A chain of sign shops needs a desktop SCARA 3D printer: a jointed arm that swings a nozzle over a flat plate. It prints shallow letter trays in PLA, each about 15 mm deep, and now and then a taller mounting part. The machines stand on ordinary benches in a dry, heated room and run up to eight hours a day. One person carries a machine between benches.

The chain runs the printers itself and mends them with hand tools and parts that it can order anywhere. A power cut must not let the arm sink into a half-finished letter. Jobs arrive on microSD cards, and 1.75 mm filament comes from a spool beside the machine. The chain already has 12 V, 8 A supplies with 5.5 x 2.5 mm plugs, which the printer must use. We expect to need 500 machines a year.

| Need | Target or limit |
|---|---|
| Largest letter, a capital A | 280 mm tall, 200 mm wide at its foot |
| Rectangle reached in full | 220 x 160 mm |
| Height of a printed part | 120 mm |
| Printing speed, 0.4 x 0.2 mm bead | 60 mm/s |
| Coarsest step in an outline | 0.15 mm |
| Nozzle height across a letter, first layer | even within 0.1 mm |
| Drag at the nozzle while printing | 0.15 kg (1.5 N) |
| Nozzle temperature | 230 °C |
| Supply | 12 V, 96 W |
| Protection | IP20 |
| Height, loose leads aside | 430 mm at most |
| Bench depth, with everything moving | 1.0 m at most |
| Mass with its plate | 6.5 kg at most |
| Power cut | arm stays where it is |
| Change of any belt, motor or hotend | hand tools, one hour |

**Design reasoning**

## What a letter asks of two joints

I make the links 160 mm (shoulder to elbow) and 152 mm (elbow to nozzle). The elbow runs from straight to 143° of bend, so the nozzle covers radii from 99 to 312 mm. The 280 x 200 mm A, laid on a slight slant in front of the column, spans radii of 107 to 299 mm. The rectangle, with its near edge at 110 mm, ends at √(110² + 270²) = 292 mm.

The A's far corner is the slowest place for radial moves. There the nozzle gains 45 mm per radian of elbow, so 60 mm/s needs 76°/s. I rate both joints at 180°/s.

## Turning the whole column

The lift can stand before or after the shoulder. On a fixed column, the carriage would have to lift the shoulder's motor and wheel, 0.37 kg, and their bearings as well. I turn the whole column and let the carriage lift only the arm. The price is that controller and feeder turn with the column, so the supply leads and the filament must follow them.

## Keeping the nozzle from sinking

A simple shoulder is an 8 mm post with the column hung on it. Over 300 mm such a post gives 3EI/L = 3 × 41 / 0.3 = 410 N m/rad. Each newton metre of overhang would then drop the nozzle by 0.7 mm at 300 mm reach, against a 0.2 mm layer.

So the column stands on a 42 mm needle thrust bearing, and a 17 x 26 mm ball bearing centres it. The spindle is only a tie bolt. Two disc springs pull the column down with about 410 N. With 36 N of weight, the bearing stays shut up to 446 N × 16.7 mm / 2 = 3.7 N m. Weight, drag and belt pull are estimated at 2 N m.

Three screws on stiff springs level the frame. Shims and two jack screws square the elbow's axis, and a height map in the controller takes the rest.

## Belts sized by step and torque

A stepper on 1 A runs at 0.2 N m. I want 60 mm/s reached within 2 mm, which is 0.9 m/s².

| Axis | Needs | Has |
|---|---|---|
| Shoulder, 6:1 | 0.16 (0.056 kg m² × 2.9 rad/s²) + 0.46 (drag) = 0.6 N m | 0.2 × 6 × 0.97 = 1.2 N m |
| Elbow, 9:1 | 0.05 + 0.22 (drag) + 0.13 (rubber band, 3.9 N × 33 mm) = 0.4 N m | 0.2 × 9 × 0.94 = 1.7 N m |
| Lift, 2 mm lead | 14 N weight, plus friction | 0.2 × 2π / 0.002 × 0.25 = 157 N |
| Feed, 11 mm wheel | to be tested | 0.2 / 0.0055 × 0.9 = 33 N |

A 60-tooth wheel at the shoulder would give 3:1, with 0.58 N m and 0.2 mm steps; both miss. The 120-tooth wheel gives 0.10 mm at full reach, with 16 microsteps to each 1.8° step.

At the elbow, one 3:1 stage also gives only 0.58 N m. That is too near the need for a motor that cannot notice a lost step. Two stages over a countershaft give 9:1. The elbow's motor sits on the arm's tail, 82 mm behind the shoulder axis, where it balances part of the overhang. A rubber band loads the elbow's belts one way, against backlash.

The lift is a Tr8 x 2 screw beside an MGN12 rail. At about a quarter's efficiency the load cannot drive the screw back, so no brake is needed. On 40 mm of carriage, 2 N m is a couple of only 50 N.

## Filament and power past the shoulder

A feeder on the forearm would push the filament directly. Its motor, 0.28 kg at up to 0.31 m, would add 0.85 N m of overhang. I put it on a beam behind the column and lead the filament through a PTFE tube. The tube's springiness makes clean starts and stops harder.

The hub's bore leaves 2.5 mm round the spindle, too little for the 4 mm tube. Tube and supply leads therefore share a loop of about 700 mm behind the machine. Socket, fuse and switch stand still on the base. All looms that flex are clipped at their far ends and tied at the boxes.

## Finding home and stopping

Each of the three arm axes has a roller switch and a solid stop at its lower end. The trip pieces pass sideways over the rollers, so no stop bears on a switch lever. At the upper end, shoulder and elbow rely on the controller alone.

## What the pieces are made of

At 500 a year, stock profile and bought motion parts carry most of the machine. They also suit an owner who mends it.

| Pieces | Material | Process, and what it asks |
|---|---|---|
| Seven bars | aluminium 6063-T6 | V-slot profile, sawn; holes only where a slot cannot serve |
| Plate | phenolic laminate | routed from one side |
| Hub | aluminium 6061-T6 | turned; both bearing seats in one chucking |
| Foot, nut block, shaft supports, feeder body and lever | aluminium 6061-T6 | milled from few sides |
| Arm shafts | stainless steel 303 | turned, ground, one flat |
| Spacer | mild steel S235 | laser-cut, tapped for the spindle |
| Spindle | alloy steel 42CrMo4 | bar, threaded at both ends |
| Motor and foot brackets | steel DC01 | laser-cut, one bend |
| Carriage, fan and switch plates, tip cap | aluminium 5052-H32 | laser-cut, flat |
| Small angles, shims | stainless steel 304 | laser-cut; angles bent once |
| Control box, lid | ABS | moulded; drafted walls |
| Inlet box | PETG | printed; its slanting tube mouth would need a slide in a mould |
| Pivot bush | brass C360 | turned |

Motors, belts, pulleys, bearings, rail, screw, switches and the V6 hotend are bought. The 120-tooth wheel is drilled and the lead screw notched to order, so the chain can't order these two just anywhere: spares must go with the machines. All four motors are alike, and so are their brackets.

## Building and mending

The base comes first: frame, spacer, spindle, hub and wheel. The endless shoulder belt is laid round the wheel before the column comes down over the spindle. The column is dressed on the bench, lowered and preloaded. Arm and forearm follow as finished groups, then the looms.

Motors, elbow belts and hotend come off with hex keys. The hotend's leads run back to the control box, whose lid takes a screwdriver. A new shoulder belt means parting the supply plug, pulling the guide tube, lifting the column and setting the preload again.

## Check against the brief

| Target | Verdict |
|---|---|
| A, 280 x 200 mm | met: radii 107 to 299 mm, reach 99 to 312 |
| Rectangle 220 x 160 mm | met: radii 110 to 292 mm |
| Part height 120 mm | met: nozzle rises 144 mm over the plate |
| 60 mm/s | joints met, 76 of 180°/s; melting and ringing to be tested |
| Step 0.15 mm | met by calculation: 0.102 + 0.033 = 0.135 mm with both joints stepping at full reach; how evenly microsteps fall under load is to be tested |
| First layer within 0.1 mm | to be tested, with the height map |
| Drag 1.5 N | met on torque, at full reach |
| 230 °C | to be tested; the heat break is PTFE-lined, so there is little above it |
| 12 V, 96 W | met: 2.9 (motors, logic) + 3.3 (heater) + 0.1 (fan) is under 6.5 A, of 8 A; the socket takes the 5.5 x 2.5 mm plug |
| IP20 | boxes met by size: their largest open window, 13 x 12 mm, stops a 12.5 mm ball, and a finger in it meets only 12 V; the fan's inlet met by size too: a plain 27 mm opening in its plate would let in the 12 mm test finger, so a 19 mm disc on four spokes, left standing when the plate is cut, guards the blades. Its slots are 4 mm wide; the finger's tip, rounded to a radius of 2 mm, enters them by 2 mm at most, and the fan's hub, the nearest moving part, turns 4 mm behind the plate's outer face. At the outlet the gaps between the fan's struts are 6 mm wide and the blades turn 2.5 mm inside; only the heat sink, 6 mm away, stands before them, and a finger that slants in past it may touch them, so the outlet needs a guard too, which isn't in the model yet. The finger test from both sides, and the cooling through the guard, are still to be done |
| Height 430 mm | met: 390 mm |
| Bench depth 1.0 m | 345 mm in front of the axis, about 500 behind; loop to be tested |
| Mass 6.5 kg | 5.55 kg estimated; to be weighed, and lifted by its eye nut to see how it hangs |
| Power cut | height met: the screw does not run back. Sideways to be tested: only friction and the unpowered motor hold the elbow against the band's 0.13 N m |
| One-hour repairs | to be tested; the shoulder belt is the worst case |
| MicroSD cards | the control box has a 16 x 9 mm window for them; the board's card socket is still to be drawn |
| Spool beside the machine | the base has a tube mouth and a rod support; rod and spool are missing. The support's bore lies level, only 47 mm above the bench, so a 200 mm spool needs a rod that is cranked upward; the pull through the loop is to be tested |
| Eight hours a day | not shown; belts and flexing leads need an endurance run |

Weak spots, of which I accept all but the last:
- The motors run open loop, so a knocked arm spoils the print.
- The column is less stiff with the arm high, so tall parts will be less exact than letters.
- Squaring the elbow's axis takes a dial gauge and patience.
- The fan has no duct, and its lower edge stands 4 mm from the hot block. This one stays open: the block runs at 230 °C and the fan's PBT melts at about 225 °C, so a heat shield or a wider gap must come before release.

design.py (build123d, millimetres) builds the pieces and their assembly, and ends with product, the parts list, where each made piece names the folder of its shop programs. Its other words: bodies: what moves as one, the first standing still; joins: how the copies of a body hold; joints: a tree, each at 0 in the pose drawn; stops: copies that meet at the end of a range; couples: gears, screws, belts and cables; followers: pushed along until they touch; springs: their two ends; cables: drawn only; order: each copy with the way it comes from, and how far; show: about six seconds of the product at work; yearly: how many are made in a year; spec: the ratings, loads, sizes and flows of such a product; drives: what moves each axis; tools: tool points with their payload; unit: two parts of one bought reducer or screw. Part 1 of 4:

FILE: design.py
"""Desktop SCARA filament printer: a column that turns on a fixed hub, a lift, and a belt-driven elbow."""
import math

from build123d import *


# ---- Pose
SHOULDER_ANGLE, ELBOW_ANGLE = -24, 32
SHOULDER_RANGE, ELBOW_RANGE = (-40, 160), (-103, 40)

# ---- Bars: 20-series V-slot profile
GRID, BAR_R, CORE_D = 20, 1.5, 4.2
HALF = GRID / 2
SLOT = [(4.5, 0), (3.1, 1.4), (3.1, 1.8), (5.5, 1.8), (5.5, 3.4), (2.85, 6.1)]  # half width, depth
VOID = [(2.9, 8.2), (2.9, 6.05), (6.1, 2.85)]  # a quarter of the middle cell of a 20 x 40
STRIP = [(0, 0), (4.35, 0), (3.2, 1.3), (3.2, 1.85), (3.4, 1.85), (3.4, 2.1), (2.9, 2.8), (2.5, 2.8), (2.5, 0.6), (0, 0.6)]
SLOT_FLOOR = SLOT[-1][1]
BASE_L, COLUMN_L, ARM_L, FOREARM_L, TOP_BAR_L = 300, 250, 296, 200, 100
REAR_BAR_L, BEAM_L = 150, 140
CAP_T = 2

# ---- Sheet gauges and screw holes
THIN, THICK = 1.9, 2.66
M2_CLEAR, M3_CLEAR, M4_CLEAR, M5_CLEAR = 2.2, 3.4, 4.5, 5.5
WASHER_T, WIDE_WASHER_T = 0.8, 1
BREAK, LEAD_IN = 0.4, 0.3

# ---- Base
PLATE_W, PLATE_D, PLATE_T = 385, 425, 5
PLATE_LEFT, PLATE_FRONT = -195, -301
# The frame stands on three die springs, each pressed with 160 N, and is levelled to the plate by three screws that lie under slot strips:
# a twelfth of a turn moves the nozzle 0.2 at most. The controller's height map takes what is left
LEVEL_X, LEVEL_Y, LEVEL_GAP, LEVEL_SEAT = 138, 80, 2, 8.5
LEVEL_SCREWS = [(-LEVEL_X, -HALF), (LEVEL_X, -HALF), (0, LEVEL_Y)]
LEVEL_SPRING_D, LEVEL_SPRING_FREE, LEVEL_SPRING_L = 8, 10, LEVEL_GAP + SLOT_FLOOR
PLATE_NUT_D, PLATE_NUT_FLANGE, PLATE_NUT_SEAT, PLATE_NUT_GRIP = 5.6, (8, 1), 8.5, 0.08
BASE_TOP = PLATE_T + LEVEL_GAP + GRID
SPOOL_SUPPORT_X = -129
STEADY_X, STEADY_ANGLE, STEADY_D, STEADY_FLAT, STEADY_EYE, STEADY_HOLE = 123, 108, 4, 14, 6, 4.2
STEADY_L, STEADY_BEND, STEADY_R = 150, 52, 20  # behind the column it turns in, and is screwed to the rear bar
STEADY_KNEE = Vector(STEADY_X, -HALF) + Vector(STEADY_L, 0).rotate(Axis.Z, STEADY_ANGLE)
STEADY_LEG = -STEADY_KNEE.X / math.cos(math.radians(STEADY_ANGLE + STEADY_BEND))
STEADY_ENDS = [(STEADY_X, -HALF), (0, STEADY_KNEE.Y + STEADY_LEG * math.sin(math.radians(STEADY_ANGLE + STEADY_BEND)))]
LETTER_AT, LETTER_ANGLE = (-127, -166), -6
LETTER_L, LETTER_SPAN, LETTER_LEG, LETTER_TIP, LETTER_CROTCH, LETTER_BAR = 308, 220, 32, 30, 244, (96, 119)
LETTER_H, LETTER_WALL, LAYER = 16, 1.2, 0.2

# ---- Belts: GT2, 2 mm pitch, 6 wide
BELT_PITCH, BELT_W, BELT_T, PITCH_LINE = 2, 6, 0.9, 0.254
GROOVE_R, GROOVE_DEPTH = 0.6, 0.76  # the 2GT groove: 1.2 wide, 1.5 over its rounded lips
PINION_TEETH, PULLEY_TEETH, RING_TEETH = 20, 60, 120
SHOULDER_BELT, FIRST_BELT, SECOND_BELT = 330, 324, 300
PINION_H, PINION_BELT, PINION_SET = 16, 11, 3.75
PULLEY_H, PULLEY_BELT, PULLEY_SET = 18, 13, 4


def pitch_radius(teeth):
    return teeth * BELT_PITCH / math.tau


def centres(length, teeth):
    """Distance from a pinion to a wheel of so many teeth, under a belt of this length."""
    small, large = pitch_radius(PINION_TEETH), pitch_radius(teeth)
    free = length - math.pi * (small + large)
    return (free + math.sqrt(free**2 - 8 * (large - small) ** 2)) / 4


# ---- Shoulder. The column stands on a needle thrust bearing on the hub's post, which takes its weight and its tilt, and a ball bearing centres it.
# The spindle is only a tie bolt: two disc springs under its nut keep the thrust bearing shut with 410 N, up to 3.7 N m of tilt
SPACER_T, SPACER_W, SPACER_D, SPACER_TAIL, TAIL_SCREWS = 7.94, 68, 34, 65, (46, 58)  # a T that ties the hub to both bars
WHEEL_D, RING_T, RING_SEAT_D, BELT_FLANGE_T, RING_LEAD_IN, RING_HEADS = 82, 11, 68, 1, 0.6, (7.5, 3)
POST_D, POST_PLAY, HUB_FLANGE_T, HUB_BORE, HUB_CHAMBER = 42, 0.05, 4, 13, (25, 12)
SPANNER_Z, SPANNER_ANGLE, SPANNER_HOLE = 54, -55, (4, 6)  # a hook spanner holds the hub while it is bolted down
HUB_BOLTS = [(-28, HALF), (-28, -HALF), (28, -HALF), (28, HALF)]
HUB_Z = BASE_TOP + SPACER_T
RING_Z = HUB_Z + HUB_FLANGE_T
WHEEL_TOP = RING_Z + RING_T
COLUMN_Z, FOOT_H = 78, 15
COLUMN_TOP, FOOT_Z = COLUMN_Z + COLUMN_L, COLUMN_Z - FOOT_H
THRUST_BORE, THRUST_D, THRUST_CAGE_T, THRUST_WASHER_T = 25, 42, 2, 1  # AXK 2542 between two AS 2542
THRUST_Z = FOOT_Z - THRUST_CAGE_T - 2 * THRUST_WASHER_T
RADIAL_BORE, RADIAL_D, RADIAL_W, RADIAL_SEAT, RADIAL_RELIEF = 17, 26, 5, 6, (22, 7.2)  # 6803
RADIAL_PLAY, PRESS = 0.01, 0.02
RADIAL_Z = FOOT_Z + RADIAL_SEAT - RADIAL_W
DOWEL_D, DOWEL_L, DOWEL_IN_FOOT = 5, 12, 5  # ISO 2338, in the column's cores
KFL_H, KFL_T, KFL_BOLTS, KFL_EAR = 12, 4, 36.5, 11.5  # KFL08 flange bearing
DISC_D, DISC_BORE, DISC_T, DISC_FREE, DISC_H = 16, 8.2, 0.6, 1.05, 0.72  # DIN 2093 B 16; the nut draws both flat, and is turned back by a sixth
PRELOAD_NUT_Z = COLUMN_TOP + KFL_H + 2 * DISC_H
NUT_H = {4: 3.2, 5: 4.7, 8: 6.8}
THIN_NUT_H = {5: 2.5, 8: 4}
SPINDLE_D, SPINDLE_Z, SPINDLE_L, SPINDLE_THREAD = 7.94, BASE_TOP + 0.6, 328, 18  # M8 at both ends
TIE_ROD_L, TIE_ROD_IN_FOOT, TIE_EAR_R = 268, 8, 5
# The dogs of shoulder and lift are cup head bolts, DIN 603 M5, set by their square necks and locked with a nut. The shoulder's stands in the
# toothed ring: its dome trips the home switch, and further on its rim meets a lug on the column's foot
DOME_D, DOME_H, DOME_RIM, DOME_NECK = 13, 3, 0.8, 3.5
SHOULDER_DOG_R, SHOULDER_DOG_TOP, SHOULDER_DOG_L, STOP_LUG_LEAN, STOP_LUG_OUT = 30.5, 69, 25, 30, 3
SHOULDER_DOG = Vector(-SHOULDER_DOG_R, 0).rotate(Axis.Z, SHOULDER_ANGLE + SHOULDER_RANGE[0])
STOP_LUG = Vector(-SHOULDER_DOG_R, 0) + Vector(0, -DOME_D / 2).rotate(Axis.Z, STOP_LUG_LEAN)  # where the two touch

# ---- Motors: NEMA 17, and the bracket that all four share
MOTOR_W, MOTOR_L, MOTOR_BELL, MOTOR_HOLES, MOTOR_PILOT = 42.3, 40, 9, 31, 22
MOTOR_SHAFT_D, MOTOR_SHAFT_L, MOTOR_FLAT = 5, 24, 2
MOTOR_CORNERS = [(x * MOTOR_HOLES / 2, y * MOTOR_HOLES / 2) for x, y in ((1, 1), (-1, 1), (-1, -1), (1, -1))]
BRACKET_W, BRACKET_BACK, BRACKET_FRONT, BRACKET_H, BRACKET_CORNER = 50, 30, 22, 53, 5
BRACKET_SLOTS, BRACKET_SLOT_Z = 30, (16, 46)
CORNER_HOLE, CORNER_T = 10, 3

# ---- Column
BEAM_Z, TOP_BAR_Z, TOP_BAR_X = 95, 313, -73
SHOULDER_BRACKET_Z = 50  # the motor hangs low enough for a key to pass over it to the screws that hold the belt's tension
SHOULDER_MOTOR = (BRACKET_BACK, math.sqrt(centres(SHOULDER_BELT, RING_TEETH) ** 2 - BRACKET_BACK**2))
RAIL_L, RAIL_W, RAIL_H, RAIL_PITCH, RAIL_END = 195, 12, 8, 25, 10  # MGN12
RAIL_HOLES = [RAIL_END + k * RAIL_PITCH for k in range(8)]
CARRIAGE_W, CARRIAGE_L, CARRIAGE_H, WIPER_T = 27, 45.4, 13, 2.5  # MGN12H
LIFT_X, LIFT_Y, LIFT_MOTOR_Z = -48, HALF - BRACKET_BACK, 350
COUPLING_D, COUPLING_L, COUPLING_Z, COUPLING_SEAT = 19, 25, 309, 12
LEAD_D, LEAD_L, LEAD = 8, 200, 2
LEAD_FLAT, LEAD_FLAT_L = 3, 4.4  # the screw hangs by a notch that takes the tip of a set screw
ANGLE_W, ANGLE_FOOT, ANGLE_H, ANGLE_SCREW, ANGLE_EYE = 12, 20, 14.5, 13, 10

# ---- Upper arm
ARM_Z, ARM_X = 213, -176
CARRIAGE_PLATE_T = FAN_PLATE_T = TIP_T = 3.04
TIP_THREAD = 10  # both cores of the arm's tip are tapped M5
ARM_BACK = -HALF - CARRIAGE_H - CARRIAGE_PLATE_T
ARM_FRONT = ARM_BACK - GRID
ARM_TOP, ARM_BOTTOM = ARM_Z + GRID, ARM_Z - GRID
KP_H, KP_BOLTS, KP_FOOT, KP_SET = 15, 42, 5, 7.5  # KP08 pillow block
SHAFT_D, SHAFT_PLAY, SHAFT_L, SHAFT_FLAT, SHAFT_CHAMFER = 8, 0.01, 75, 3.5, 0.5
SHAFT_Y, ELBOW_X = ARM_FRONT - KP_H, -148
# The elbow's axis is set parallel to the shoulder's within 1 mrad. Along the arm, a jack screw in the tip cap pushes the slot nut of the upper or the
# lower pillow block (a 24th of a turn is 1 mrad); across it, one block's shim is changed for another of a set in steps of 0.02
SHIM_T, KP_BASE, JACK_SCREW_L, JACK_SCREW_DEPTH, SLOT_NUT_L = 0.3, (55, 13), 6, 3.3, 10
ELBOW_Y = SHAFT_Y - SHIM_T
COUNTER_X = ELBOW_X + math.sqrt(centres(SECOND_BELT, PULLEY_TEETH) ** 2 - SHIM_T**2)
ELBOW_MOTOR_Y, ELBOW_MOTOR_Z = ARM_BACK + THICK - BRACKET_BACK, 256
ELBOW_MOTOR_X = COUNTER_X + math.sqrt(centres(FIRST_BELT, PULLEY_TEETH) ** 2 - (ELBOW_MOTOR_Y - SHAFT_Y) ** 2)
FIRST_BELT_Z, SECOND_BELT_Z, ELBOW_SHAFT_Z, COUNTERSHAFT_Z = 242, 183, 157, 179
CARRIAGE_WING = (-48, -18, 2)  # left, lower and upper edge of the wing that carries the lift's dog and lands on the stop bolt
LIFT_DOG, LIFT_DOG_OUT, LIFT_DOG_L = (-40, -HALF), 12, 16  # its dome looks to the rear, and its tip has room in the arm's slot
CARRIAGE_PLATE = [(-14, 20), (-14, CARRIAGE_WING[2]), (CARRIAGE_WING[0], CARRIAGE_WING[2]), CARRIAGE_WING[:2], (-8, CARRIAGE_WING[1]),
                  (-8, -52), (28, -52), (28, -22), (16, -10), (16, 20)]
CARRIAGE_HOLES = [(x, z) for x in (-HALF, HALF) for z in (-HALF, HALF)]
TONGUE_SLOT, TONGUE_HOLES = (-1, -38, 22, 3.4), [(9, -41, 5), (22, -32, 4), (22, -42, 4)]
NUT_BLOCK_W, NUT_BLOCK_BACK, NUT_BLOCK_H, NUT_BLOCK_TOP, NUT_BLOCK_BOLTS, NUT_BLOCK_R = 44, 14, 22, 238, 32, 2
NUT_BLOCK_FRONT, NUT_BLOCK_SEAT, NUT_BLOCK_HEADS, NUT_BORE = ARM_BACK - LIFT_Y, 5, 8, 10.4
LEAD_NUT_FLANGE, LEAD_NUT_SCREWS = 3.5, [(8, 0), (0, 8), (-8, 0)]  # Tr8 flange nut

# ---- Forearm; its origin is the elbow axis and it points to -y
SUPPORT = dict(bore=SHAFT_D, centre=20, tip=14, base=42, foot=5, width=18, thick=14, bolts=32, screw=8.7)  # centre height and bolts of an SK8
CLAMP = dict(bore=16, centre=27, tip=17, base=48, foot=8, width=25, thick=16, bolts=38, screw=12.3)  # an SK16
SLIT, CLAMP_R, HEAD_BORE, HEAD_DEPTH = 1.5, 2, 7.5, 4.2
FOREARM_X, FOREARM_Y, FOREARM_Z = -SUPPORT["centre"] - HALF, 22, 166
FOREARM_TOP = FOREARM_Z + HALF
BAND_ANGLE_Y, BAND_T = -75, 1.6  # a rubber band from the forearm's small angle to the arm's tip keeps the elbow's belts loaded one way
HOOK_OUT = 10  # the screw that it hangs on
DOG_D, ELBOW_DOG_Y, ELBOW_DOG_SLEEVE = 7, 14, 10  # a screw on a sleeve on the forearm's tail trips the elbow's home switch, and further on stops on its plate
ELBOW_DOG_AT_HOME = Vector(FOREARM_X, ELBOW_DOG_Y).rotate(Axis.Z, ELBOW_ANGLE + ELBOW_RANGE[0])
NOZZLE_X, NOZZLE_Y = FOREARM_X + HALF + FAN_PLATE_T + CLAMP["centre"], -152
FAN_W, FAN_T, FAN_HOLES, FAN_BORE, FAN_DROP = 30, 10, 24, 27, 24
GUARD_D, GUARD_SPOKE = 19, 3  # a disc on four spokes before the fan's hub leaves slots 4 wide, which keep fingers off the blades

# ---- Hotend: a V6, for 1.75 mm filament
FILAMENT_D, MELT_BORE, ORIFICE, TUBE_D, TUBE_BORE = 1.75, 2, 0.4, 4, 4.2
SINK_COLLARS = [(16, 0, 3.7), (12, 3.7, 9.7), (16, 9.7, 12.7), (16, 14.2, 15.2)]  # diameter, from, to, below the top
SINK_L, SINK_CORE, FIN_D, FIN_T, FIN_PITCH, FINS, SINK_PLAY = 42.7, 10, 22, 1, 2.5, 11, 0.03
SINK_THREAD = 7.5
BREAK_COLD, BREAK_NECK, BREAK_NECK_D, BREAK_HOT, BREAK_LINED = 14.8, 2.1, 2.8, 5, 13.8  # the feed tube lines its cold end down to the neck
BLOCK_X, BLOCK_W, BLOCK_H = (-13, 9), 16, 11.5
HEATER, THERMISTOR, CARTRIDGE_PLAY = (-7.5, 7, 6), (5.8, 5.5, 3), 0.04  # x, z, diameter
NOZZLE_THREAD, NOZZLE_RELIEF, NOZZLE_AF, NOZZLE_HEX, NOZZLE_CONE = 7, 1.6, 7, 3, 2
SINK_TOP = FOREARM_Z + CLAMP["thick"] / 2
BLOCK_TOP = SINK_TOP - SINK_L - BREAK_NECK
NOZZLE_SEAT = BLOCK_TOP - BREAK_HOT
NOZZLE_Z = NOZZLE_SEAT - NOZZLE_THREAD - NOZZLE_HEX - NOZZLE_CONE
FITTING_H, FITTING_THREAD = 13, 6
# The lift's switch trips with the nozzle 2.3 over the plate, and the controller counts down from there. The lift ends on a bolt in the column's
# foot, 1.5 under the plate's nominal top, which leaves the height map 1.7 below the first layer
OVERTRAVEL, STOP_AT, STOP_L, STOP_HEAD, STOP_BOSS_R = 1.5, (-HALF, -21), 12, (8, 3.5), 5
LIFT_RANGE = (PLATE_T - OVERTRAVEL - NOZZLE_Z, COLUMN_Z + RAIL_L - ARM_Z - CARRIAGE_L / 2)
STOP_TOP = ARM_Z + LIFT_RANGE[0] + CARRIAGE_WING[1]

# ---- Feeder; its z is the motor's axis and the filament runs along y, level, from the beam's end toward the column
FEEDER_Y, FEEDER_SCREWS_Z = 120, 20
FEEDER_W, FEEDER_BASE, FEEDER_H, FEEDER_BORE, FEEDER_R = 42, 4, 17, 14, 1.7
LUG_X, OUTLET_Y, INLET_Y, FUNNEL_D = (1.5, 11.2), (7.5, 21), (-35.5, -22), 5
OUTLET_LUG, INLET_LUG = ([(LUG_X[0], low), (LUG_X[1], low), (LUG_X[1], high), (LUG_X[0], high)] for low, high in (OUTLET_Y, INLET_Y))
GUIDE_HELD = 28  # the guide tube's end aims the filament at the funnel; its free length stands among the cables
SPRING_LUG = [(-21, -8.8), (-17.5, -8.8), (-17.5, 5), (-7, 5), (-7, 11), (-21, 11)]
FEED_WHEEL_D, FEED_Z, IDLER_D, IDLER_W = 11, 11, 10, 4
FEED_X = (FEED_WHEEL_D + FILAMENT_D) / 2
IDLER_X = FEED_X + (FILAMENT_D + IDLER_D) / 2
PIVOT = MOTOR_CORNERS[3]
LEVER_Z, LEVER_STEP, LEVER_ARM, LEVER_TIP, LEVER_R = (4.2, 16), 8.5, (-20, -12), -28, 5
BUSH_D, BUSH_L, BUSH_HEAD = 5, 12.2, (7.94, 2)
SPRING_X, SPRING_D, SPRING_WIRE, SPRING_COILS, SPRING_FREE, SPRING_SEAT = -12.5, 7, 1, 8, 27, 2
SPRING_POCKET, INLET_D = SPRING_D + 0.5, 3.6  # the lever never touches the filament, pressed or not
SPRING_L = SPRING_LUG[2][1] - LEVER_ARM[1] + 2 * SPRING_SEAT

# ---- Home switches: D2F-L2, with a roller lever that trips 13 +/- 2 from the holes. Each dog passes sideways over its roller, from the hinge's side,
# so that no stop bears on a lever. Each is set, by 2 either way, to press 0.5 past the trip; from the trip the axis runs on 3 or more to its stop
SWITCH_T, SWITCH_HOLES, SWITCH_H = 5.8, [(-3.25, 1.5), (3.25, 1.5)], 6.5
SWITCH_PIVOT, ROLLER_AT, ROLLER_D, ROLLER_W, SWITCH_SWING = (-5, 6.9), (5.8, 15.1), 4.8, 2.8, 20
CROWN_X, CROWN_Y = 7.7, 14  # where the roller's crown stands on the top of its dog, from the middle of the switch's foot
# The foot bracket stands on the column's foot; its side leg carries the switches of shoulder and lift. Its outlines are in the column's x or y, and z
FOOT_BRACKET_X, FOOT_BRACKET_SCREW_Z, FOOT_BRACKET_BEND_TOP = -27, 91, 86
FOOT_FRONT_LEG = [(-4, COLUMN_Z), (-4, 98), (-19, 98), (-19, FOOT_BRACKET_BEND_TOP)]
FOOT_SIDE_LEG = [(15, COLUMN_Z), (15, 86), (6, 95), (6, 109), (-3, 109), (-3, FOOT_BRACKET_BEND_TOP)]
SHOULDER_SWITCH = (CROWN_X, SHOULDER_DOG_TOP + CROWN_Y)
LIFT_SWITCH = (LIFT_DOG_OUT + CROWN_Y - HALF - CARRIAGE_H, ARM_Z + LIFT_RANGE[0] + LIFT_DOG[1] + CROWN_X)
# The elbow's switch is set by sliding its plate across the arm, along its stop face; the stop lies 1.4 degrees past the dog's dead centre
SWITCH_PLATE_X, SWITCH_PLATE_T, SWITCH_PLATE_PITCH, SWITCH_PLATE_SET, PAST_CENTRE = -120, 4.76, 13, 2.5, 1.4
SWITCH_PLATE_RIM, SWITCH_PLATE_NOSE, SWITCH_PLATE_HOOK = 7, 3, (-41, 17, 28)
ELBOW_AXIS = Vector(ELBOW_X - SWITCH_PLATE_X, ELBOW_Y - ARM_BACK + HALF)
ELBOW_STOP = (ELBOW_AXIS + ELBOW_DOG_AT_HOME).X + DOG_D / 2
ELBOW_ROLLER = ELBOW_AXIS + (ELBOW_DOG_AT_HOME + ELBOW_DOG_AT_HOME.normalized() * (DOG_D + ROLLER_D) / 2).rotate(Axis.Z, PAST_CENTRE)
ELBOW_SWITCH = (ELBOW_ROLLER.X - CROWN_X, ELBOW_ROLLER.Y + CROWN_Y - ROLLER_D / 2)

# ---- Inlet box, on the rear bar: socket, fuse, switch and the mouth of the filament's guide tube stand still; its z points away from the bar
INLET_BOX_Y, INLET_BOX_L, INLET_BOX_W, INLET_BOX_H, INLET_WALL, INLET_FACE_T = 128, 84, 19, 35, 2.2, 2
INLET_BOSS_D, INLET_TONGUE, INLET_GROMMET_Z = 9, (5.8, 1.5), 11
ROCKER_X, ROCKER_HOLE, JACK_X, JACK_D, JACK_L, JACK_NUT, FUSE_X, FUSE_L = 17, (19.2, 12.9), -31, 12, 18, 2.5, -13.5, 25
MOUTH_SEAT, MOUTH_LEAN, MOUTH_W, MOUTH_BORE, MOUTH_FUNNEL, INSERT_D, INSERT_L = (61, 0, 21), 45, 14, 2.5, (12, 10, 12), 7, 8  # funnel: from, diameter, length
SUPPLY_LEAD_D, SUPPLY_PLUG_Y, SUPPLY_PLUG_D, SUPPLY_PLUG_L, SUPPLY_SPIGOT = 2, 100, 9.5, 21, (7, 8)

# ---- P-clips hold the far end of every loop that flexes, and the leads beside switches and hotend
SLEEVE_D, SWITCH_PAIR_D, CLIP_W, CLIP_T, CLIP_REACH = 6.4, 3.2, 10, 1, 6

# ---- Control box; its z points away from the column
BOX_X, BOX_Z, BOX_W, BOX_L, BOX_H, BOX_R, WALL, DRAFT = 28, 216, 96, 120, 30, 5, 2.4, 0.75
EAR_L, EAR_W, EAR_TIP, EAR_Y, EAR_HOLE = 18, 36, 22, 36, 4.5
EAR_FLARE = [(0, 30), (9, 18), (9, -13), (0, -22)]  # where the single ear blends into the wall: out from its root, and along the wall
BOX_SCREWS = [(BOX_X + x, y) for x in (-HALF, HALF) for y in (-28, 28)]
LID_H, LID_WALL, LID_GAP, POST_TOP, LID_POSTS = 8, 2, 2, 12, [(x, y) for x in (-40, 40) for y in (-52, 52)]
BOARD_W, BOARD_L, BOARD_T, BOARD_Z, BOARD_NOTCH, BOARD_HOLE = 90, 113, 1.6, 9, (9, 8.5), 3.2
BOARD_POSTS = [(x, y) for x in (-37, 37) for y in (-43, 43)]
TAPPING_PILOT, POST_GRIP, ROOT_R, DRIVER_PITCH = 2.3, 9, 0.6, 21
USB_X, USB_WINDOW, USB_FRAME = -24, (13, 12), (2, 0.8)  # the frame's width and depth
CARD_Y, CARD_WINDOW = 29, (16, 9)  # a job is printed from a microSD card, and starts when this is pushed in; USB serves only for setting up
RECESS_X, RECESS_L, RECESS_DEPTH, RECESS_R = (-41, 4), 100, 0.4, 2
FLOOR_RING, FLOOR_HOLE, FLOOR_RING_H = (-13, 13, 10, 5), (-3, -5, 5, 2), 1  # x, y, diameters
GROMMET_HOLE, GROMMET_BORE, GROMMET_D, GROMMET_GROOVE, GROMMET_LIP = 11, 8, 14, 2.2, 1.6
NOTCH_Z = BOX_H + LID_GAP - GROMMET_HOLE / 2
NOTCHES = {"elbow": (20, BOX_L / 2), "lift": (BOX_W / 2, -12), "arm": (BOX_W / 2, -38), "beam": (12, -BOX_L / 2), "supply": (28, -BOX_L / 2)}
BEAM_LEADS_D = 7
SOCKETS = {**{f"{axis} motor": (38, (1.5 - k) * DRIVER_PITCH) for k, axis in enumerate(("elbow", "lift", "shoulder", "feed"))},
           "supply": (-30, -22), "heater": (-8, -45), "fan": (4, -46), "thermistor": (-6, -27), "lift switch": (4, -27),
           "elbow switch": (-6, -18), "shoulder switch": (4, -18)}
SUPPLY_PITCH, FAN_PITCH = 5, 2  # XT30 and JST PH

DOWN = (Align.CENTER, Align.CENTER, Align.MAX)
UP = (Align.CENTER, Align.CENTER, Align.MIN)
X, Y, Z = Vector(1, 0, 0), Vector(0, 1, 0), Vector(0, 0, 1)


def toward(at, way):
    """A place at a point, with its z along the way."""
    return Location(Plane(at, z_dir=way))


def frame(at, x, z):
    return Location(Plane(at, x_dir=x, z_dir=z))


def outline(points, plane=Plane.XY, radius=0):
    with BuildSketch(plane) as sketch:
        with BuildLine():
            Polyline(points, close=True)
        make_face()
        if radius:
            fillet(sketch.vertices(), radius)
    return sketch.sketch


def mirrored(half):
    """The whole of an outline that is symmetric about x = 0."""
    return half + [(-x, y) for x, y in reversed(half) if x]


def turn(half_section, mode=Mode.ADD):
    """Revolves (radius, z) points about z."""
    revolve(outline(half_section, Plane.XZ), Axis.Z, mode=mode)


def hole(at, way, d, depth, lead_in=0):
    with Locations(toward(at, way)):
        Cylinder(d / 2, depth, align=UP, mode=Mode.SUBTRACT)
        if lead_in:
            Cone(d / 2 + lead_in, d / 2, lead_in, align=UP, mode=Mode.SUBTRACT)


def drill_point(at, way, d):
    """The cone that a twist drill of 118 degrees leaves."""
    with Locations(toward(at, way)):
        Cone(d / 2, 0, d / 2 / math.tan(math.radians(59)), align=UP, mode=Mode.SUBTRACT)


def block(x, y, z, mode=Mode.ADD):
    with Locations((x[0], y[0], z[0])):
        Box(x[1] - x[0], y[1] - y[0], z[1] - z[0], align=Align.MIN, mode=mode)


def bent_section(first, second, t):
    """An L in the yz plane with its outer corner at the origin: a leg along -y and one along +z."""
    with BuildSketch(Plane.YZ) as sketch:
        Polygon((0, 0), (0, second), (-t, second), (-t, t), (-first, t), (-first, 0), align=None)
        fillet(sketch.vertices().sort_by_distance((0, 0, 0))[0], 2 * t)
        fillet(sketch.vertices().sort_by_distance((-t, t, 0))[0], t)
    return sketch.sketch


# ======== Bars and strips

def profile(cells):
    """Section of a 20 x 20 (one cell) or a 20 x 40 (two cells, along x)."""
    slot = outline([(w, HALF - d) for w, d in mirrored(SLOT)])
    void = outline(mirrored(VOID + [(x, -y) for x, y in reversed(VOID)]))
    with BuildSketch() as sketch:
        RectangleRounded(cells * GRID, GRID, BAR_R)
        for x, turns in [(0, (0, 90, 180, 270))] if cells == 1 else [(-HALF, (0, 90, 180)), (HALF, (180, 270, 0))]:
            with Locations((x, 0)):
                Circle(CORE_D / 2, mode=Mode.SUBTRACT)
                for angle in turns:
                    add(slot, rotation=angle, mode=Mode.SUBTRACT)
        if cells == 2:
            add(void, mode=Mode.SUBTRACT)
    return sketch.sketch


def bar(cells, length):
    with BuildPart() as part:
        extrude(profile(cells), length, dir=Z)
    return part.part


def level_hole(across, along):
    """A levelling screw passes from slot to slot; its head and its spring stand on the slots' floors."""
    hole((across, -HALF, along), Y, M4_CLEAR, GRID)
    for side in (-1, 1):
        hole((across, side * HALF, along), Y * -side, LEVEL_SEAT, SLOT_FLOOR)


BASE_BAR_HOLES = [(y, BASE_L / 2 + x) for x, y in LEVEL_SCREWS[:2]]
REAR_BAR_HOLES = [(0, LEVEL_Y - GRID)]


def make_base_bar():
    with BuildPart() as part:
        extrude(profile(2), BASE_L, dir=Z)
        for at in BASE_BAR_HOLES:
            level_hole(*at)
    return part.part


def make_rear_bar():
    with BuildPart() as part:
        extrude(profile(1), REAR_BAR_L, dir=Z)
        for at in REAR_BAR_HOLES:
            level_hole(*at)
    return part.part


DOWELS = [(-HALF, 0), (HALF, 0)]
DOWEL_REAMED = DOWEL_L - DOWEL_IN_FOOT + 1


def make_column():
    with BuildPart() as part:
        extrude(profile(2), COLUMN_L, dir=Z)
        for x, y in DOWELS:
            hole((x, y, 0), Z, DOWEL_D + PRESS, DOWEL_REAMED, LEAD_IN)
            drill_point((x, y, DOWEL_REAMED), Z, DOWEL_D)
    return part.part


def make_top_bar():
    return bar(1, TOP_BAR_L)


def make_beam():
    return bar(1, BEAM_L)


def make_forearm():
    return bar(1, FOREARM_L)


ARM_HOLES = [(z, HALF + x - ARM_X) for x, z in CARRIAGE_HOLES]  # across and along the bar


def make_upper_arm():
    with BuildPart() as part:
        extrude(profile(2), ARM_L, dir=Z)
        for across, along in ARM_HOLES:
            hole((across, -HALF, along), Y, M3_CLEAR, GRID)
        for across in (-HALF, HALF):
            hole((across, 0, 0), Z, 5, TIP_THREAD)
    return part.part


STRIP_SECTION = [(w, -d) for w, d in mirrored(STRIP)][1:-1] + [(-STRIP[1][0], 0)]


def make_strip(length):
    with BuildPart() as part:
        extrude(outline(STRIP_SECTION), length, dir=Z)
    return part.part


# ======== Base and shoulder

def plate_outline():
    right, back = PLATE_LEFT + PLATE_W, PLATE_FRONT + PLATE_D
    return outline([(PLATE_LEFT, PLATE_FRONT), (right, PLATE_FRONT), (right, back), (PLATE_LEFT, back)], radius=1)


def make_plate():
    with BuildPart() as part:
        extrude(plate_outline(), PLATE_T, dir=Z)
        for x, y in LEVEL_SCREWS:
            hole((x, y, 0), Z, PLATE_NUT_D, PLATE_T)
            hole((x, y, 0), Z, PLATE_NUT_SEAT, PLATE_NUT_FLANGE[1])
    return part.part


SPACER_HOLES = HUB_BOLTS + [(0, y) for y in TAIL_SCREWS]


def make_spacer():
    x, y = SPACER_W / 2, SPACER_D / 2
    with BuildPart() as part:
        extrude(outline(mirrored([(x, -y), (x, y), (HALF, y), (HALF, SPACER_TAIL)]), radius=2), SPACER_T, dir=Z)
        hole((0, 0, 0), Z, 8, SPACER_T)
        for at in SPACER_HOLES:
            hole((*at, 0), Z, M4_CLEAR, SPACER_T)
    return part.part


SPANNER_WAY = X.rotate(Axis.Z, SPANNER_ANGLE)
POST_R, PILOT_R, STUB_R = (POST_D - POST_PLAY) / 2, (THRUST_BORE - POST_PLAY) / 2, (RADIAL_BORE - RADIAL_PLAY) / 2
HUB_POST, HUB_PILOT, HUB_H = THRUST_Z - HUB_Z, FOOT_Z + BREAK - HUB_Z, RADIAL_Z + RADIAL_W + 0.5 - HUB_Z
HUB_SECTION = [(STUB_R - 0.5, HUB_H), (STUB_R, HUB_H - 0.5), (STUB_R, HUB_PILOT), (PILOT_R - BREAK, HUB_PILOT), (PILOT_R, HUB_PILOT - BREAK), (PILOT_R, HUB_POST),
               (POST_R - BREAK, HUB_POST), (POST_R, HUB_POST - BREAK), (POST_R, HUB_FLANGE_T), (RING_SEAT_D / 2, HUB_FLANGE_T), (RING_SEAT_D / 2, 0)]


def make_shoulder_hub():
    """The bore clears the spindle, and the chamber under it the spindle's nut."""
    chamber, depth = HUB_CHAMBER
    with BuildPart() as part:
        turn([(0, HUB_H), *HUB_SECTION, (0, 0)])
        hole((0, 0, HUB_H), -Z, HUB_BORE, HUB_H, BREAK)
        hole((0, 0, 0), Z, chamber, depth)
        drill_point((0, 0, depth), Z, chamber)
        hole(Z * (SPANNER_Z - HUB_Z) + SPANNER_WAY * POST_R, -SPANNER_WAY, *SPANNER_HOLE)
        drill_point(Z * (SPANNER_Z - HUB_Z) + SPANNER_WAY * (POST_R - SPANNER_HOLE[1]), -SPANNER_WAY, SPANNER_HOLE[0])
        for x, y in HUB_BOLTS:
            hole((x, y, 0), Z, M4_CLEAR, HUB_FLANGE_T)
    return part.part


TIE_RODS = [(side * KFL_BOLTS / 2, 0) for side in (-1, 1)]
TIE_THREAD, FOOT_INNER_R = TIE_ROD_IN_FOOT + 1.5, 5


def foot_apron():
    """The lug whose leaning face stops the shoulder, and the boss of the lift's stop bolt."""
    left, face, (x, y), r = TIE_RODS[0][0] - TIE_EAR_R, X.rotate(Axis.Z, STOP_LUG_LEAN), STOP_AT, STOP_BOSS_R
    root, tip = STOP_LUG + face * ((left - STOP_LUG.X) / face.X), STOP_LUG - face * STOP_LUG_OUT
    with BuildSketch() as sketch:
        add(outline([(0, 0), (left, 0), root, tip, (x - 3, y - r), (x + 3, y - r), (x + 13, y + r)]))
        fillet([v for v in sketch.vertices() if v.Y < y or v.distance_to(root) < 0.01], FOOT_INNER_R)
        fillet(sketch.vertices().sort_by_distance(tip)[0], 1.5)
    return sketch.sketch


def foot_outline():
    with BuildSketch() as sketch:
        Circle(THRUST_D / 2)
        with Locations(TIE_RODS):
            Circle(TIE_EAR_R)
        make_hull()
        add(foot_apron())
        fillet(sketch.vertices().sort_by_distance((0, -THRUST_D / 2, 0))[0], FOOT_INNER_R)
    return sketch.sketch


def make_column_foot():
    """Its z is 0 on the thrust bearing."""
    with BuildPart() as part:
        extrude(foot_outline(), FOOT_H, dir=Z)
        hole((0, 0, 0), Z, RADIAL_D - PRESS, RADIAL_SEAT, BREAK)
        hole((0, 0, 0), Z, *RADIAL_RELIEF)
        hole((0, 0, FOOT_H), -Z, HUB_BORE, FOOT_H, BREAK)
        for x, y in DOWELS:
            hole((x, y, FOOT_H), -Z, DOWEL_D - PRESS, DOWEL_IN_FOOT + 0.8, LEAD_IN)
        for x, y in TIE_RODS:
            hole((x, y, FOOT_H), -Z, 5, TIE_THREAD + 1.5)
        hole((*STOP_AT, 0), Z, 5, FOOT_H)
    return part.part


MOUTH = toward(MOUTH_SEAT, X.rotate(Axis.Y, MOUTH_LEAN))
INLET_GROMMET = frame((INLET_BOX_L / 2, 0, INLET_GROMMET_Z), Y, -X)


def mouth_lug():
    """It lies flush with the box's face; its seat is square to the guide tube."""
    root, across = INLET_BOX_L / 2 - INLET_WALL, Z.rotate(Axis.Y, MOUTH_LEAN) * MOUTH_W / 2
    inner, outer = Vector(MOUTH_SEAT) - across, Vector(MOUTH_SEAT) + across
    return outline([(root, INLET_BOX_H), (root, INLET_GROMMET_Z + GROMMET_D / 2 + 2), (inner.X - 3, INLET_GROMMET_Z + GROMMET_D / 2 + 2), (inner.X, inner.Z),
                    (outer.X, outer.Z), (outer.X, INLET_BOX_H)], Plane.XZ)


def make_inlet_box():
    """Open toward the bar; two tongues lie in the slot, and the nuts of socket and fuse holder are held between the long walls."""
    inside, (funnel_at, funnel_d, funnel_l) = INLET_BOX_H - INLET_FACE_T, MOUTH_FUNNEL
    with BuildPart() as part:
        with BuildSketch():
            RectangleRounded(INLET_BOX_L, INLET_BOX_W, 2)
        extrude(amount=INLET_BOX_H)
        extrude(mouth_lug(), MOUTH_W / 2, both=True)
        Box(INLET_BOX_L - 2 * INLET_WALL, INLET_BOX_W - 2 * INLET_WALL, inside, align=UP, mode=Mode.SUBTRACT)
        Cylinder(INLET_BOSS_D / 2, inside, align=UP)
        with GridLocations(INLET_BOX_L - INLET_WALL, 0, 2, 1):
            Box(INLET_WALL, *INLET_TONGUE, align=DOWN)
        hole((0, 0, 0), Z, M4_CLEAR, INLET_BOX_H)
        for x in (JACK_X, FUSE_X):
            hole((x, 0, inside), Z, JACK_D + 0.3, INLET_FACE_T)
        with Locations((ROCKER_X, 0, inside)):
            Box(*ROCKER_HOLE, INLET_FACE_T, align=UP, mode=Mode.SUBTRACT)  # panel cut-out of a 21 x 15 rocker switch
        hole(INLET_GROMMET.position, -X, GROMMET_HOLE, INLET_WALL)
        with Locations(MOUTH):
            Cylinder(INSERT_D / 2, INSERT_L + 1, align=DOWN, mode=Mode.SUBTRACT)
            Cylinder(MOUTH_BORE / 2, funnel_at, align=DOWN, mode=Mode.SUBTRACT)
        with Locations(MOUTH * Pos(0, 0, -funnel_at)):
            Cone(funnel_d / 2, MOUTH_BORE / 2, funnel_l, align=DOWN, mode=Mode.SUBTRACT)
    return part.part


SPINDLE_CHAMFER = 0.9


def make_spindle():
    with BuildPart() as part:
        Cylinder(SPINDLE_D / 2, SPINDLE_L, align=UP)
        chamfer(part.edges().filter_by(GeomType.CIRCLE), SPINDLE_CHAMFER)
    return part.part


def make_steady_rod():
    r, flat_t, flat_w, flat_end = STEADY_D / 2, 0.4 * STEADY_D, 1.96 * STEADY_D, STEADY_FLAT - STEADY_EYE
    round_from = flat_end + 1.2 * STEADY_D
    far = Pos(STEADY_L, 0) * Rot(0, 0, STEADY_BEND) * Pos(STEADY_LEG, 0) * Rot(0, 0, 180)
    with BuildPart() as eye:
        with BuildSketch(Plane.YZ.offset(-STEADY_EYE)) as flat:
            with Locations((0, flat_t / 2)):
                SlotOverall(flat_w, flat_t)
        extrude(amount=STEADY_FLAT)
        with BuildSketch(Plane.YZ.offset(flat_end)):
            add(flat.sketch_local)
        with BuildSketch(Plane.YZ.offset(round_from)):
            with Locations((0, r)):
                SlotOverall(STEADY_D + 0.02, STEADY_D)
        loft()
        hole((0, 0, 0), Z, STEADY_HOLE, flat_t)
    with BuildPart() as part:
        with BuildLine() as path:
            FilletPolyline((round_from, 0, r), (STEADY_L, 0, r), (far * Pos(round_from, 0, r)).position, radius=STEADY_R)
        with BuildSketch(Plane.YZ.offset(round_from)):
            with Locations((0, r)):
                Circle(r)
        sweep(path=path.line)
        with Locations(Pos(), far):
            add(eye.part)
    return part.part


def letter_gap(x):
    """Half the room between the legs."""
    return (LETTER_SPAN / 2 - LETTER_LEG) * (1 - x / LETTER_CROTCH)


LETTER_HALF = [(LETTER_L, LETTER_TIP / 2), (0, LETTER_SPAN / 2), (0, letter_gap(0)), (LETTER_BAR[0], letter_gap(LETTER_BAR[0]))]
LETTER_OUTLINE = LETTER_HALF[1:] + [(x, -y) for x, y in reversed(LETTER_HALF)] + LETTER_HALF[:1]


def make_letter():
    high = LETTER_BAR[1]
    outer = outline(LETTER_OUTLINE)
    counter = outline([(high, -letter_gap(high)), (LETTER_CROTCH, 0), (high, letter_gap(high))])
    with BuildPart() as part:
        with BuildSketch() as face:
            add(outer)
            add(counter, mode=Mode.SUBTRACT)
        extrude(amount=LETTER_H)
        with BuildSketch(Plane.XY.offset(LETTER_WALL)):
            add(face.sketch)
            offset(amount=-LETTER_WALL)
        extrude(amount=LETTER_H, mode=Mode.SUBTRACT)
    return part.part


# ======== Brackets

def make_motor_bracket():
    side = BRACKET_W / 2
    with BuildPart() as part:
        extrude(bent_section(BRACKET_BACK + BRACKET_FRONT, BRACKET_H, THICK).moved(Pos(0, BRACKET_BACK, 0)), side, both=True)
        chamfer(part.edges().filter_by(Axis.Z).group_by(Axis.Y)[0], BRACKET_CORNER)
        fillet(part.edges().filter_by(Axis.Y).group_by(Axis.Z)[-1], 3)
        hole((0, 0, 0), Z, MOTOR_PILOT + 0.4, THICK)
        for x, y in MOTOR_CORNERS:
            hole((x, y, 0), Z, M3_CLEAR, THICK)
        with BuildSketch(Plane.XZ.offset(-BRACKET_BACK)):
            with Locations([(x * BRACKET_SLOTS / 2, sum(BRACKET_SLOT_Z) / 2) for x in (-1, 1)]):
                SlotCenterToCenter(BRACKET_SLOT_Z[1] - BRACKET_SLOT_Z[0], M4_CLEAR, rotation=90)
        extrude(amount=THICK, mode=Mode.SUBTRACT)
    return part.part


def make_small_angle():
    with BuildPart() as part:
        extrude(bent_section(ANGLE_FOOT, ANGLE_H, THIN), ANGLE_W / 2, both=True)
        fillet(part.edges().filter_by(Axis.Z).group_by(Axis.Y)[0], 4)
        fillet(part.edges().filter_by(Axis.Y).group_by(Axis.Z)[-1], 4)
        hole((0, -ANGLE_SCREW, 0), Z, M4_CLEAR, THIN)
        hole((0, 0, ANGLE_EYE), -Y, M4_CLEAR, THIN)
    return part.part


def on_side_leg(y, z):
    return (z - COLUMN_Z, -HALF - THIN - y)


def on_front_leg(x, z):
    return (z - COLUMN_Z, x - FOOT_BRACKET_X)


FOOT_SWITCH_HOLES = ([on_side_leg(SHOULDER_SWITCH[0] - x, SHOULDER_SWITCH[1] - y) for x, y in SWITCH_HOLES]
                     + [on_side_leg(LIFT_SWITCH[0] - y, LIFT_SWITCH[1] - x) for x, y in SWITCH_HOLES])


def make_foot_bracket():
    """Its x runs up the bend, which is short, so that the lift's dog comes down past the side leg."""
    bend, root = FOOT_BRACKET_BEND_TOP - COLUMN_Z, 2 * THIN + 1
    with BuildPart() as part:
        extrude(bent_section(root, root, THIN), bend, dir=X)
        with BuildSketch() as side:
            add(outline([(0, -root), *(on_side_leg(*at) for at in FOOT_SIDE_LEG), (bend, -root)]))
            fillet([v for v in side.vertices() if v.Y < -root - 0.1], 1.5)
            with Locations(FOOT_SWITCH_HOLES):
                Circle(1, mode=Mode.SUBTRACT)
        extrude(amount=THIN, dir=Z)
        with BuildSketch(Plane.XZ) as front:
            add(outline([(0, root), *(on_front_leg(*at) for at in FOOT_FRONT_LEG), (bend, root)]))
            fillet([v for v in front.vertices() if v.Y > root + 0.1], 1.5)
            with Locations(on_front_leg(-HALF, FOOT_BRACKET_SCREW_Z)):
                Circle(M4_CLEAR / 2, mode=Mode.SUBTRACT)
        extrude(amount=THIN, dir=-Y)
    return part.part


ELBOW_SWITCH_HOLES = [(ELBOW_SWITCH[0] + x, ELBOW_SWITCH[1] - y) for x, y in SWITCH_HOLES]
SWITCH_PLATE_SCREWS = (0, SWITCH_PLATE_PITCH)


def make_switch_plate():  # a hook that reaches round the dog; its throat is the elbow's stop
    rim, nose, (tip, hook, back) = SWITCH_PLATE_RIM, SWITCH_PLATE_NOSE, SWITCH_PLATE_HOOK
    right, half = SWITCH_PLATE_PITCH + rim, rim + SWITCH_PLATE_SET
    with BuildPart() as part:
        extrude(outline([(-rim, -half), (right, -half), (right, half), (0, back), (tip, back), (tip, hook), (ELBOW_STOP, hook), (ELBOW_STOP, nose), (-rim, nose)], radius=2),
                SWITCH_PLATE_T, dir=Z)
        with BuildSketch():
            with Locations([(x, 0) for x in SWITCH_PLATE_SCREWS]):
                SlotCenterToCenter(2 * SWITCH_PLATE_SET, M4_CLEAR, rotation=90)
        extrude(amount=SWITCH_PLATE_T, mode=Mode.SUBTRACT)
        for x, y in ELBOW_SWITCH_HOLES:
            hole((x, y, 0), Z, 2, SWITCH_PLATE_T)
    return part.part


def make_carriage_plate():
    with BuildPart() as part:
        extrude(outline(CARRIAGE_PLATE, radius=2), CARRIAGE_PLATE_T, dir=Z)
        for x, y in CARRIAGE_HOLES:
            hole((x, y, 0), Z, M3_CLEAR, CARRIAGE_PLATE_T)
        hole((*LIFT_DOG, 0), Z, 5, CARRIAGE_PLATE_T)
        for x, y, d in TONGUE_HOLES:
            hole((x, y, 0), Z, d, CARRIAGE_PLATE_T)
        with BuildSketch():
            with Locations(TONGUE_SLOT[:2]):
                SlotOverall(*TONGUE_SLOT[2:], rotation=90)
        extrude(amount=CARRIAGE_PLATE_T, mode=Mode.SUBTRACT)
    return part.part


JACK_SCREWS = [(x, JACK_SCREW_DEPTH - HALF) for x in (-HALF, HALF)]


def make_tip_cap():
    with BuildPart() as part:
        with BuildSketch():
            RectangleRounded(2 * GRID, GRID, BAR_R)
            with GridLocations(GRID, 0, 2, 1):
                Circle(M5_CLEAR / 2, mode=Mode.SUBTRACT)
            with Locations(JACK_SCREWS):
                Circle(1.5, mode=Mode.SUBTRACT)
        extrude(amount=TIP_T)
    return part.part

def make_shim():
    with BuildPart() as part:
        with BuildSketch():
            RectangleRounded(*KP_BASE, 2)
            with GridLocations(KP_BOLTS, 0, 2, 1):
                Circle(M4_CLEAR / 2, mode=Mode.SUBTRACT)
        extrude(amount=SHIM_T)
    return part.part


FAN_CORNERS = [(x * FAN_HOLES / 2, y * FAN_HOLES / 2 - FAN_DROP) for x in (-1, 1) for y in (-1, 1)]


def make_fan_plate():
    ear, rim, cheek = CLAMP["base"] / 2, CLAMP["thick"] / 2, FAN_W / 2 + 1
    with BuildPart() as part:
        extrude(outline(mirrored([(ear, rim), (ear, -rim), (cheek, -rim), (cheek, -FAN_DROP - cheek)]), radius=2), FAN_PLATE_T, dir=Z)
        with BuildSketch():
            with Locations((0, -FAN_DROP)):
                Circle(FAN_BORE / 2)
                Circle(GUARD_D / 2, mode=Mode.SUBTRACT)
                for angle in (45, 135):
                    Rectangle(FAN_BORE + 1, GUARD_SPOKE, rotation=angle, mode=Mode.SUBTRACT)
        extrude(amount=FAN_PLATE_T, mode=Mode.SUBTRACT)
        for side in (-1, 1):
            hole((side * CLAMP["bolts"] / 2, 0, 0), Z, M4_CLEAR, FAN_PLATE_T)
        for x, y in FAN_CORNERS:
            hole((x, y, 0), Z, 3, FAN_PLATE_T)
    return part.part


# ======== Milled and turned pieces of the arm

def clamp_outline(s):
    back, shoulder = -s["centre"], s["foot"] - s["centre"]
    half = [(back, s["base"] / 2), (shoulder, s["base"] / 2), (shoulder, s["width"] / 2), (s["tip"], s["width"] / 2)]
    with BuildSketch() as sketch:
        add(outline(half + [(x, -y) for x, y in reversed(half)]))
        fillet([v for v in sketch.vertices() if abs(v.X - shoulder) + abs(abs(v.Y) - s["width"] / 2) < 0.01], CLAMP_R)
        fillet([v for v in sketch.vertices() if abs(v.Y) > s["base"] / 2 - 0.01 or v.X > 0], 0.5)
    return sketch.sketch


def split_clamp(s, bolt_hole, set_screw=False):
    """A slit block on a two-bolt foot; an M4 screw across the slit draws it shut."""
    side, t = s["width"] / 2, s["thick"]
    with BuildPart() as part:
        extrude(clamp_outline(s), t / 2, both=True)
        hole((0, 0, t / 2), -Z, s["bore"], t, BREAK)
        block((0, s["tip"]), (-SLIT / 2, SLIT / 2), (-t / 2, t / 2), Mode.SUBTRACT)
        hole((s["screw"], -side, 0), Y, HEAD_BORE, HEAD_DEPTH)
        hole((s["screw"], -side, 0), Y, M4_CLEAR, side)
        hole((s["screw"], 0, 0), Y, 4, side)
        for y in (-1, 1):
            hole((-s["centre"], y * s["bolts"] / 2, 0), X, bolt_hole, s["foot"])
        if set_screw:
            hole((0, 0, 0), -Y, 4, side)
    return part.part


def make_shaft_support():
    return split_clamp(SUPPORT, M4_CLEAR, set_screw=True)


def make_hotend_clamp():
    return split_clamp(CLAMP, M5_CLEAR)


def make_arm_shaft():
    with BuildPart() as part:
        Cylinder((SHAFT_D - SHAFT_PLAY) / 2, SHAFT_L, align=UP)
        chamfer(part.edges().filter_by(GeomType.CIRCLE), SHAFT_CHAMFER)
        block((SHAFT_FLAT, SHAFT_D), (-SHAFT_D, SHAFT_D), (0, SHAFT_L), Mode.SUBTRACT)
    return part.part


NUT_BLOCK_BOLT_Z, NUT_THREAD = ARM_Z + HALF - NUT_BLOCK_TOP, 7


def nut_block_outline():
    return outline(mirrored([(NUT_BLOCK_W / 2, NUT_BLOCK_FRONT), (NUT_BLOCK_W / 2, NUT_BLOCK_BACK)]), radius=NUT_BLOCK_R)


def make_nut_block():
    depth = NUT_BLOCK_BACK - NUT_BLOCK_FRONT
    with BuildPart() as part:
        extrude(nut_block_outline(), NUT_BLOCK_H, dir=-Z)
        hole((0, 0, 0), -Z, NUT_BORE, NUT_BLOCK_H, LEAD_IN)
        for x, y in LEAD_NUT_SCREWS:
            hole((x, y, 0), -Z, 3, NUT_THREAD + 2)
        for x in (-NUT_BLOCK_BOLTS / 2, NUT_BLOCK_BOLTS / 2):
            hole((x, NUT_BLOCK_BACK, NUT_BLOCK_BOLT_Z), -Y, M4_CLEAR, depth)
            hole((x, NUT_BLOCK_BACK, NUT_BLOCK_BOLT_Z), -Y, NUT_BLOCK_HEADS, depth - NUT_BLOCK_SEAT)
    return part.part


# ======== Hotend, bought as one

FIN_TOPS = [SINK_L - FIN_T - k * FIN_PITCH for k in reversed(range(FINS))]


def make_heat_sink():
    with BuildPart() as part:
        Cylinder(SINK_CORE / 2, SINK_L, align=DOWN)
        for d, top, bottom in SINK_COLLARS:
            with Locations((0, 0, -top)):
                Cylinder((d - SINK_PLAY) / 2, bottom - top, align=DOWN)
        with Locations([(0, 0, -top) for top in FIN_TOPS]):
            Cylinder(FIN_D / 2, FIN_T, align=DOWN)
        hole((0, 0, 0), -Z, TUBE_BORE, SINK_L)
        hole((0, 0, 0), -Z, 6, SINK_THREAD + 2)
        hole((0, 0, -SINK_L), Z, 7, BREAK_COLD)
    return part.part


BREAK_L, M6_CHAMFER = BREAK_HOT + BREAK_NECK + BREAK_COLD, 0.6


def make_heat_break():
    neck, c, cold = BREAK_NECK_D / 2, M6_CHAMFER, BREAK_HOT + BREAK_NECK
    with BuildPart() as part:
        turn([(0, 0), (3 - c, 0), (3, c), (3, BREAK_HOT), (neck, BREAK_HOT), (neck, cold), (3.5, cold), (3.5, BREAK_L - c), (3.5 - c, BREAK_L), (0, BREAK_L)])
        hole((0, 0, BREAK_L), -Z, MELT_BORE, BREAK_L)
        hole((0, 0, BREAK_L), -Z, TUBE_BORE, BREAK_LINED)
    return part.part


def block_outline():
    return outline([(BLOCK_X[0], -BLOCK_W / 2), (BLOCK_X[1], -BLOCK_W / 2), (BLOCK_X[1], BLOCK_W / 2), (BLOCK_X[0], BLOCK_W / 2)], radius=0.5)


def make_heater_block():
    with BuildPart() as part:
        extrude(block_outline(), BLOCK_H, dir=Z)
        hole((0, 0, 0), Z, 6, BLOCK_H)
        for x, z, d in (HEATER, THERMISTOR):
            hole((x, -BLOCK_W / 2, z), Y, d, BLOCK_W)
            hole((x, 0, 0), Z, 3, z)
    return part.part


NOZZLE_L, NOZZLE_NECK, NOZZLE_TIP, NOZZLE_CONE_R, NOZZLE_LAND = NOZZLE_THREAD + NOZZLE_HEX + NOZZLE_CONE, 4.6, 1, 2.6, 0.8


def make_nozzle():
    hex_top, neck, c = NOZZLE_CONE + NOZZLE_HEX, NOZZLE_NECK / 2, M6_CHAMFER
    point = (MELT_BORE - ORIFICE) / 2 / math.tan(math.radians(59))
    with BuildPart() as part:
        turn([(0, 0), (NOZZLE_TIP / 2, 0), (NOZZLE_CONE_R, NOZZLE_CONE), (neck, hex_top), (neck, hex_top + NOZZLE_RELIEF), (3, hex_top + NOZZLE_RELIEF), (3, NOZZLE_L - c), (3 - c, NOZZLE_L), (0, NOZZLE_L)])
        with BuildSketch(Plane.XY.offset(NOZZLE_CONE)):
            RegularPolygon(NOZZLE_AF / 2, 6, major_radius=False)
        extrude(amount=NOZZLE_HEX)
        turn([(0, 0), (ORIFICE / 2, 0), (ORIFICE / 2, NOZZLE_LAND), (MELT_BORE / 2, NOZZLE_LAND + point), (MELT_BORE / 2, NOZZLE_L), (0, NOZZLE_L)], Mode.SUBTRACT)
    return part.part


# ======== Feeder

OUTLET_THREAD = FITTING_THREAD + 1.5


def feeder_outline():
    side = FEEDER_W / 2
    with BuildSketch() as sketch:
        RectangleRounded(FEEDER_W, FEEDER_W, 3)
        with Locations((LUG_X[0], INLET_Y[0])):
            Rectangle(LUG_X[1] - LUG_X[0], -side - INLET_Y[0], align=Align.MIN)
        fillet([v for v in sketch.vertices() if abs(v.Y + side) < 0.01 and LUG_X[0] - 0.01 < v.X < LUG_X[1] + 0.01], 4)
    return sketch.sketch


def spring_lug():
    with BuildSketch() as sketch:
        add(outline(SPRING_LUG))
        fillet(sketch.vertices().sort_by_distance((*SPRING_LUG[2], 0))[0], FEEDER_R)
    return sketch.sketch


def make_feeder_body():
    with BuildPart() as part:
        extrude(feeder_outline(), FEEDER_BASE, dir=Z)
        for lug in (OUTLET_LUG, INLET_LUG):
            extrude(outline(lug), FEEDER_H, dir=Z)
        extrude(spring_lug(), FEEDER_H, dir=Z)
        hole((0, 0, 0), Z, FEEDER_BORE, FEEDER_BASE)
        for x, y in MOTOR_CORNERS:
            hole((x, y, FEEDER_BASE), -Z, M3_CLEAR, FEEDER_BASE, 0 if (x, y) == PIVOT else M3_CLEAR / 2)
        hole((FEED_X, INLET_Y[0], FEED_Z), Y, 6, INLET_Y[1] - INLET_Y[0])
        hole((FEED_X, OUTLET_Y[0], FEED_Z), Y, MELT_BORE, FEEDER_W / 2)
        drill_point((FEED_X, OUTLET_Y[0], FEED_Z), Y, FUNNEL_D)
        hole((FEED_X, FEEDER_W / 2, FEED_Z), -Y, 6, OUTLET_THREAD + 2)
        hole((SPRING_X, SPRING_LUG[2][1] - 4, FEED_Z), Y, SPRING_POCKET, SPRING_SEAT + 4)
    return part.part


LEVER_SHELF, LEVER_HEAD, IDLER_SEAT = -9.5, 4, 5


def lever_outline():
    low, high = LEVER_ARM
    with BuildSketch() as sketch:
        add(outline([(LEVER_TIP, low), (PIVOT[0] + LEVER_R, low), (PIVOT[0] + LEVER_R, -10), (IDLER_X + LEVER_HEAD, LEVER_HEAD),
                     (IDLER_X - LEVER_HEAD, LEVER_HEAD), (IDLER_X - LEVER_HEAD, high), (LEVER_TIP, high)], radius=2))
    return sketch.sketch


def make_feeder_lever():
    bottom, top = LEVER_Z
    seat = FEED_Z - IDLER_W / 2
    with BuildPart() as part:
        extrude(lever_outline().moved(Pos(0, 0, bottom)), top - bottom, dir=Z)
        block((0, FEEDER_W), (LEVER_SHELF, FEEDER_W), (LEVER_STEP, top), Mode.SUBTRACT)
        with Locations((IDLER_X, 0, LEVER_STEP)):
            Cylinder(IDLER_SEAT / 2, seat - LEVER_STEP, align=UP)
        hole((IDLER_X, 0, seat), -Z, 3, seat)
        hole((*PIVOT, top), -Z, BUSH_D, top, LEAD_IN)
        hole((FEED_X, LEVER_ARM[0], FEED_Z), Y, INLET_D, LEVER_SHELF - LEVER_ARM[0])
        hole((SPRING_X, LEVER_ARM[1], FEED_Z), -Y, SPRING_POCKET, SPRING_SEAT)
    return part.part


BUSH_PLAY, BUSH_BORE = 0.04, 3.1


def make_pivot_bush():
    r, (head_d, head_t) = (BUSH_D - BUSH_PLAY) / 2, BUSH_HEAD
    with BuildPart() as part:
        turn([(0, 0), (r - LEAD_IN, 0), (r, LEAD_IN), (r, BUSH_L), (head_d / 2, BUSH_L), (head_d / 2, BUSH_L + head_t), (0, BUSH_L + head_t)])
        hole((0, 0, 0), Z, BUSH_BORE, BUSH_L + head_t)
    return part.part


def make_feeder_spring():
    with BuildPart() as part:
        Cylinder(SPRING_D / 2, SPRING_L, align=UP)
        hole((0, 0, 0), Z, SPRING_D - 2 * SPRING_WIRE, SPRING_L)
    return part.part


def make_guide_tube():
    with BuildPart() as part:
        with BuildSketch(Plane.XZ):
            Circle(TUBE_D / 2)
            Circle(MELT_BORE / 2, mode=Mode.SUBTRACT)
        extrude(amount=GUIDE_HELD)
    return part.part
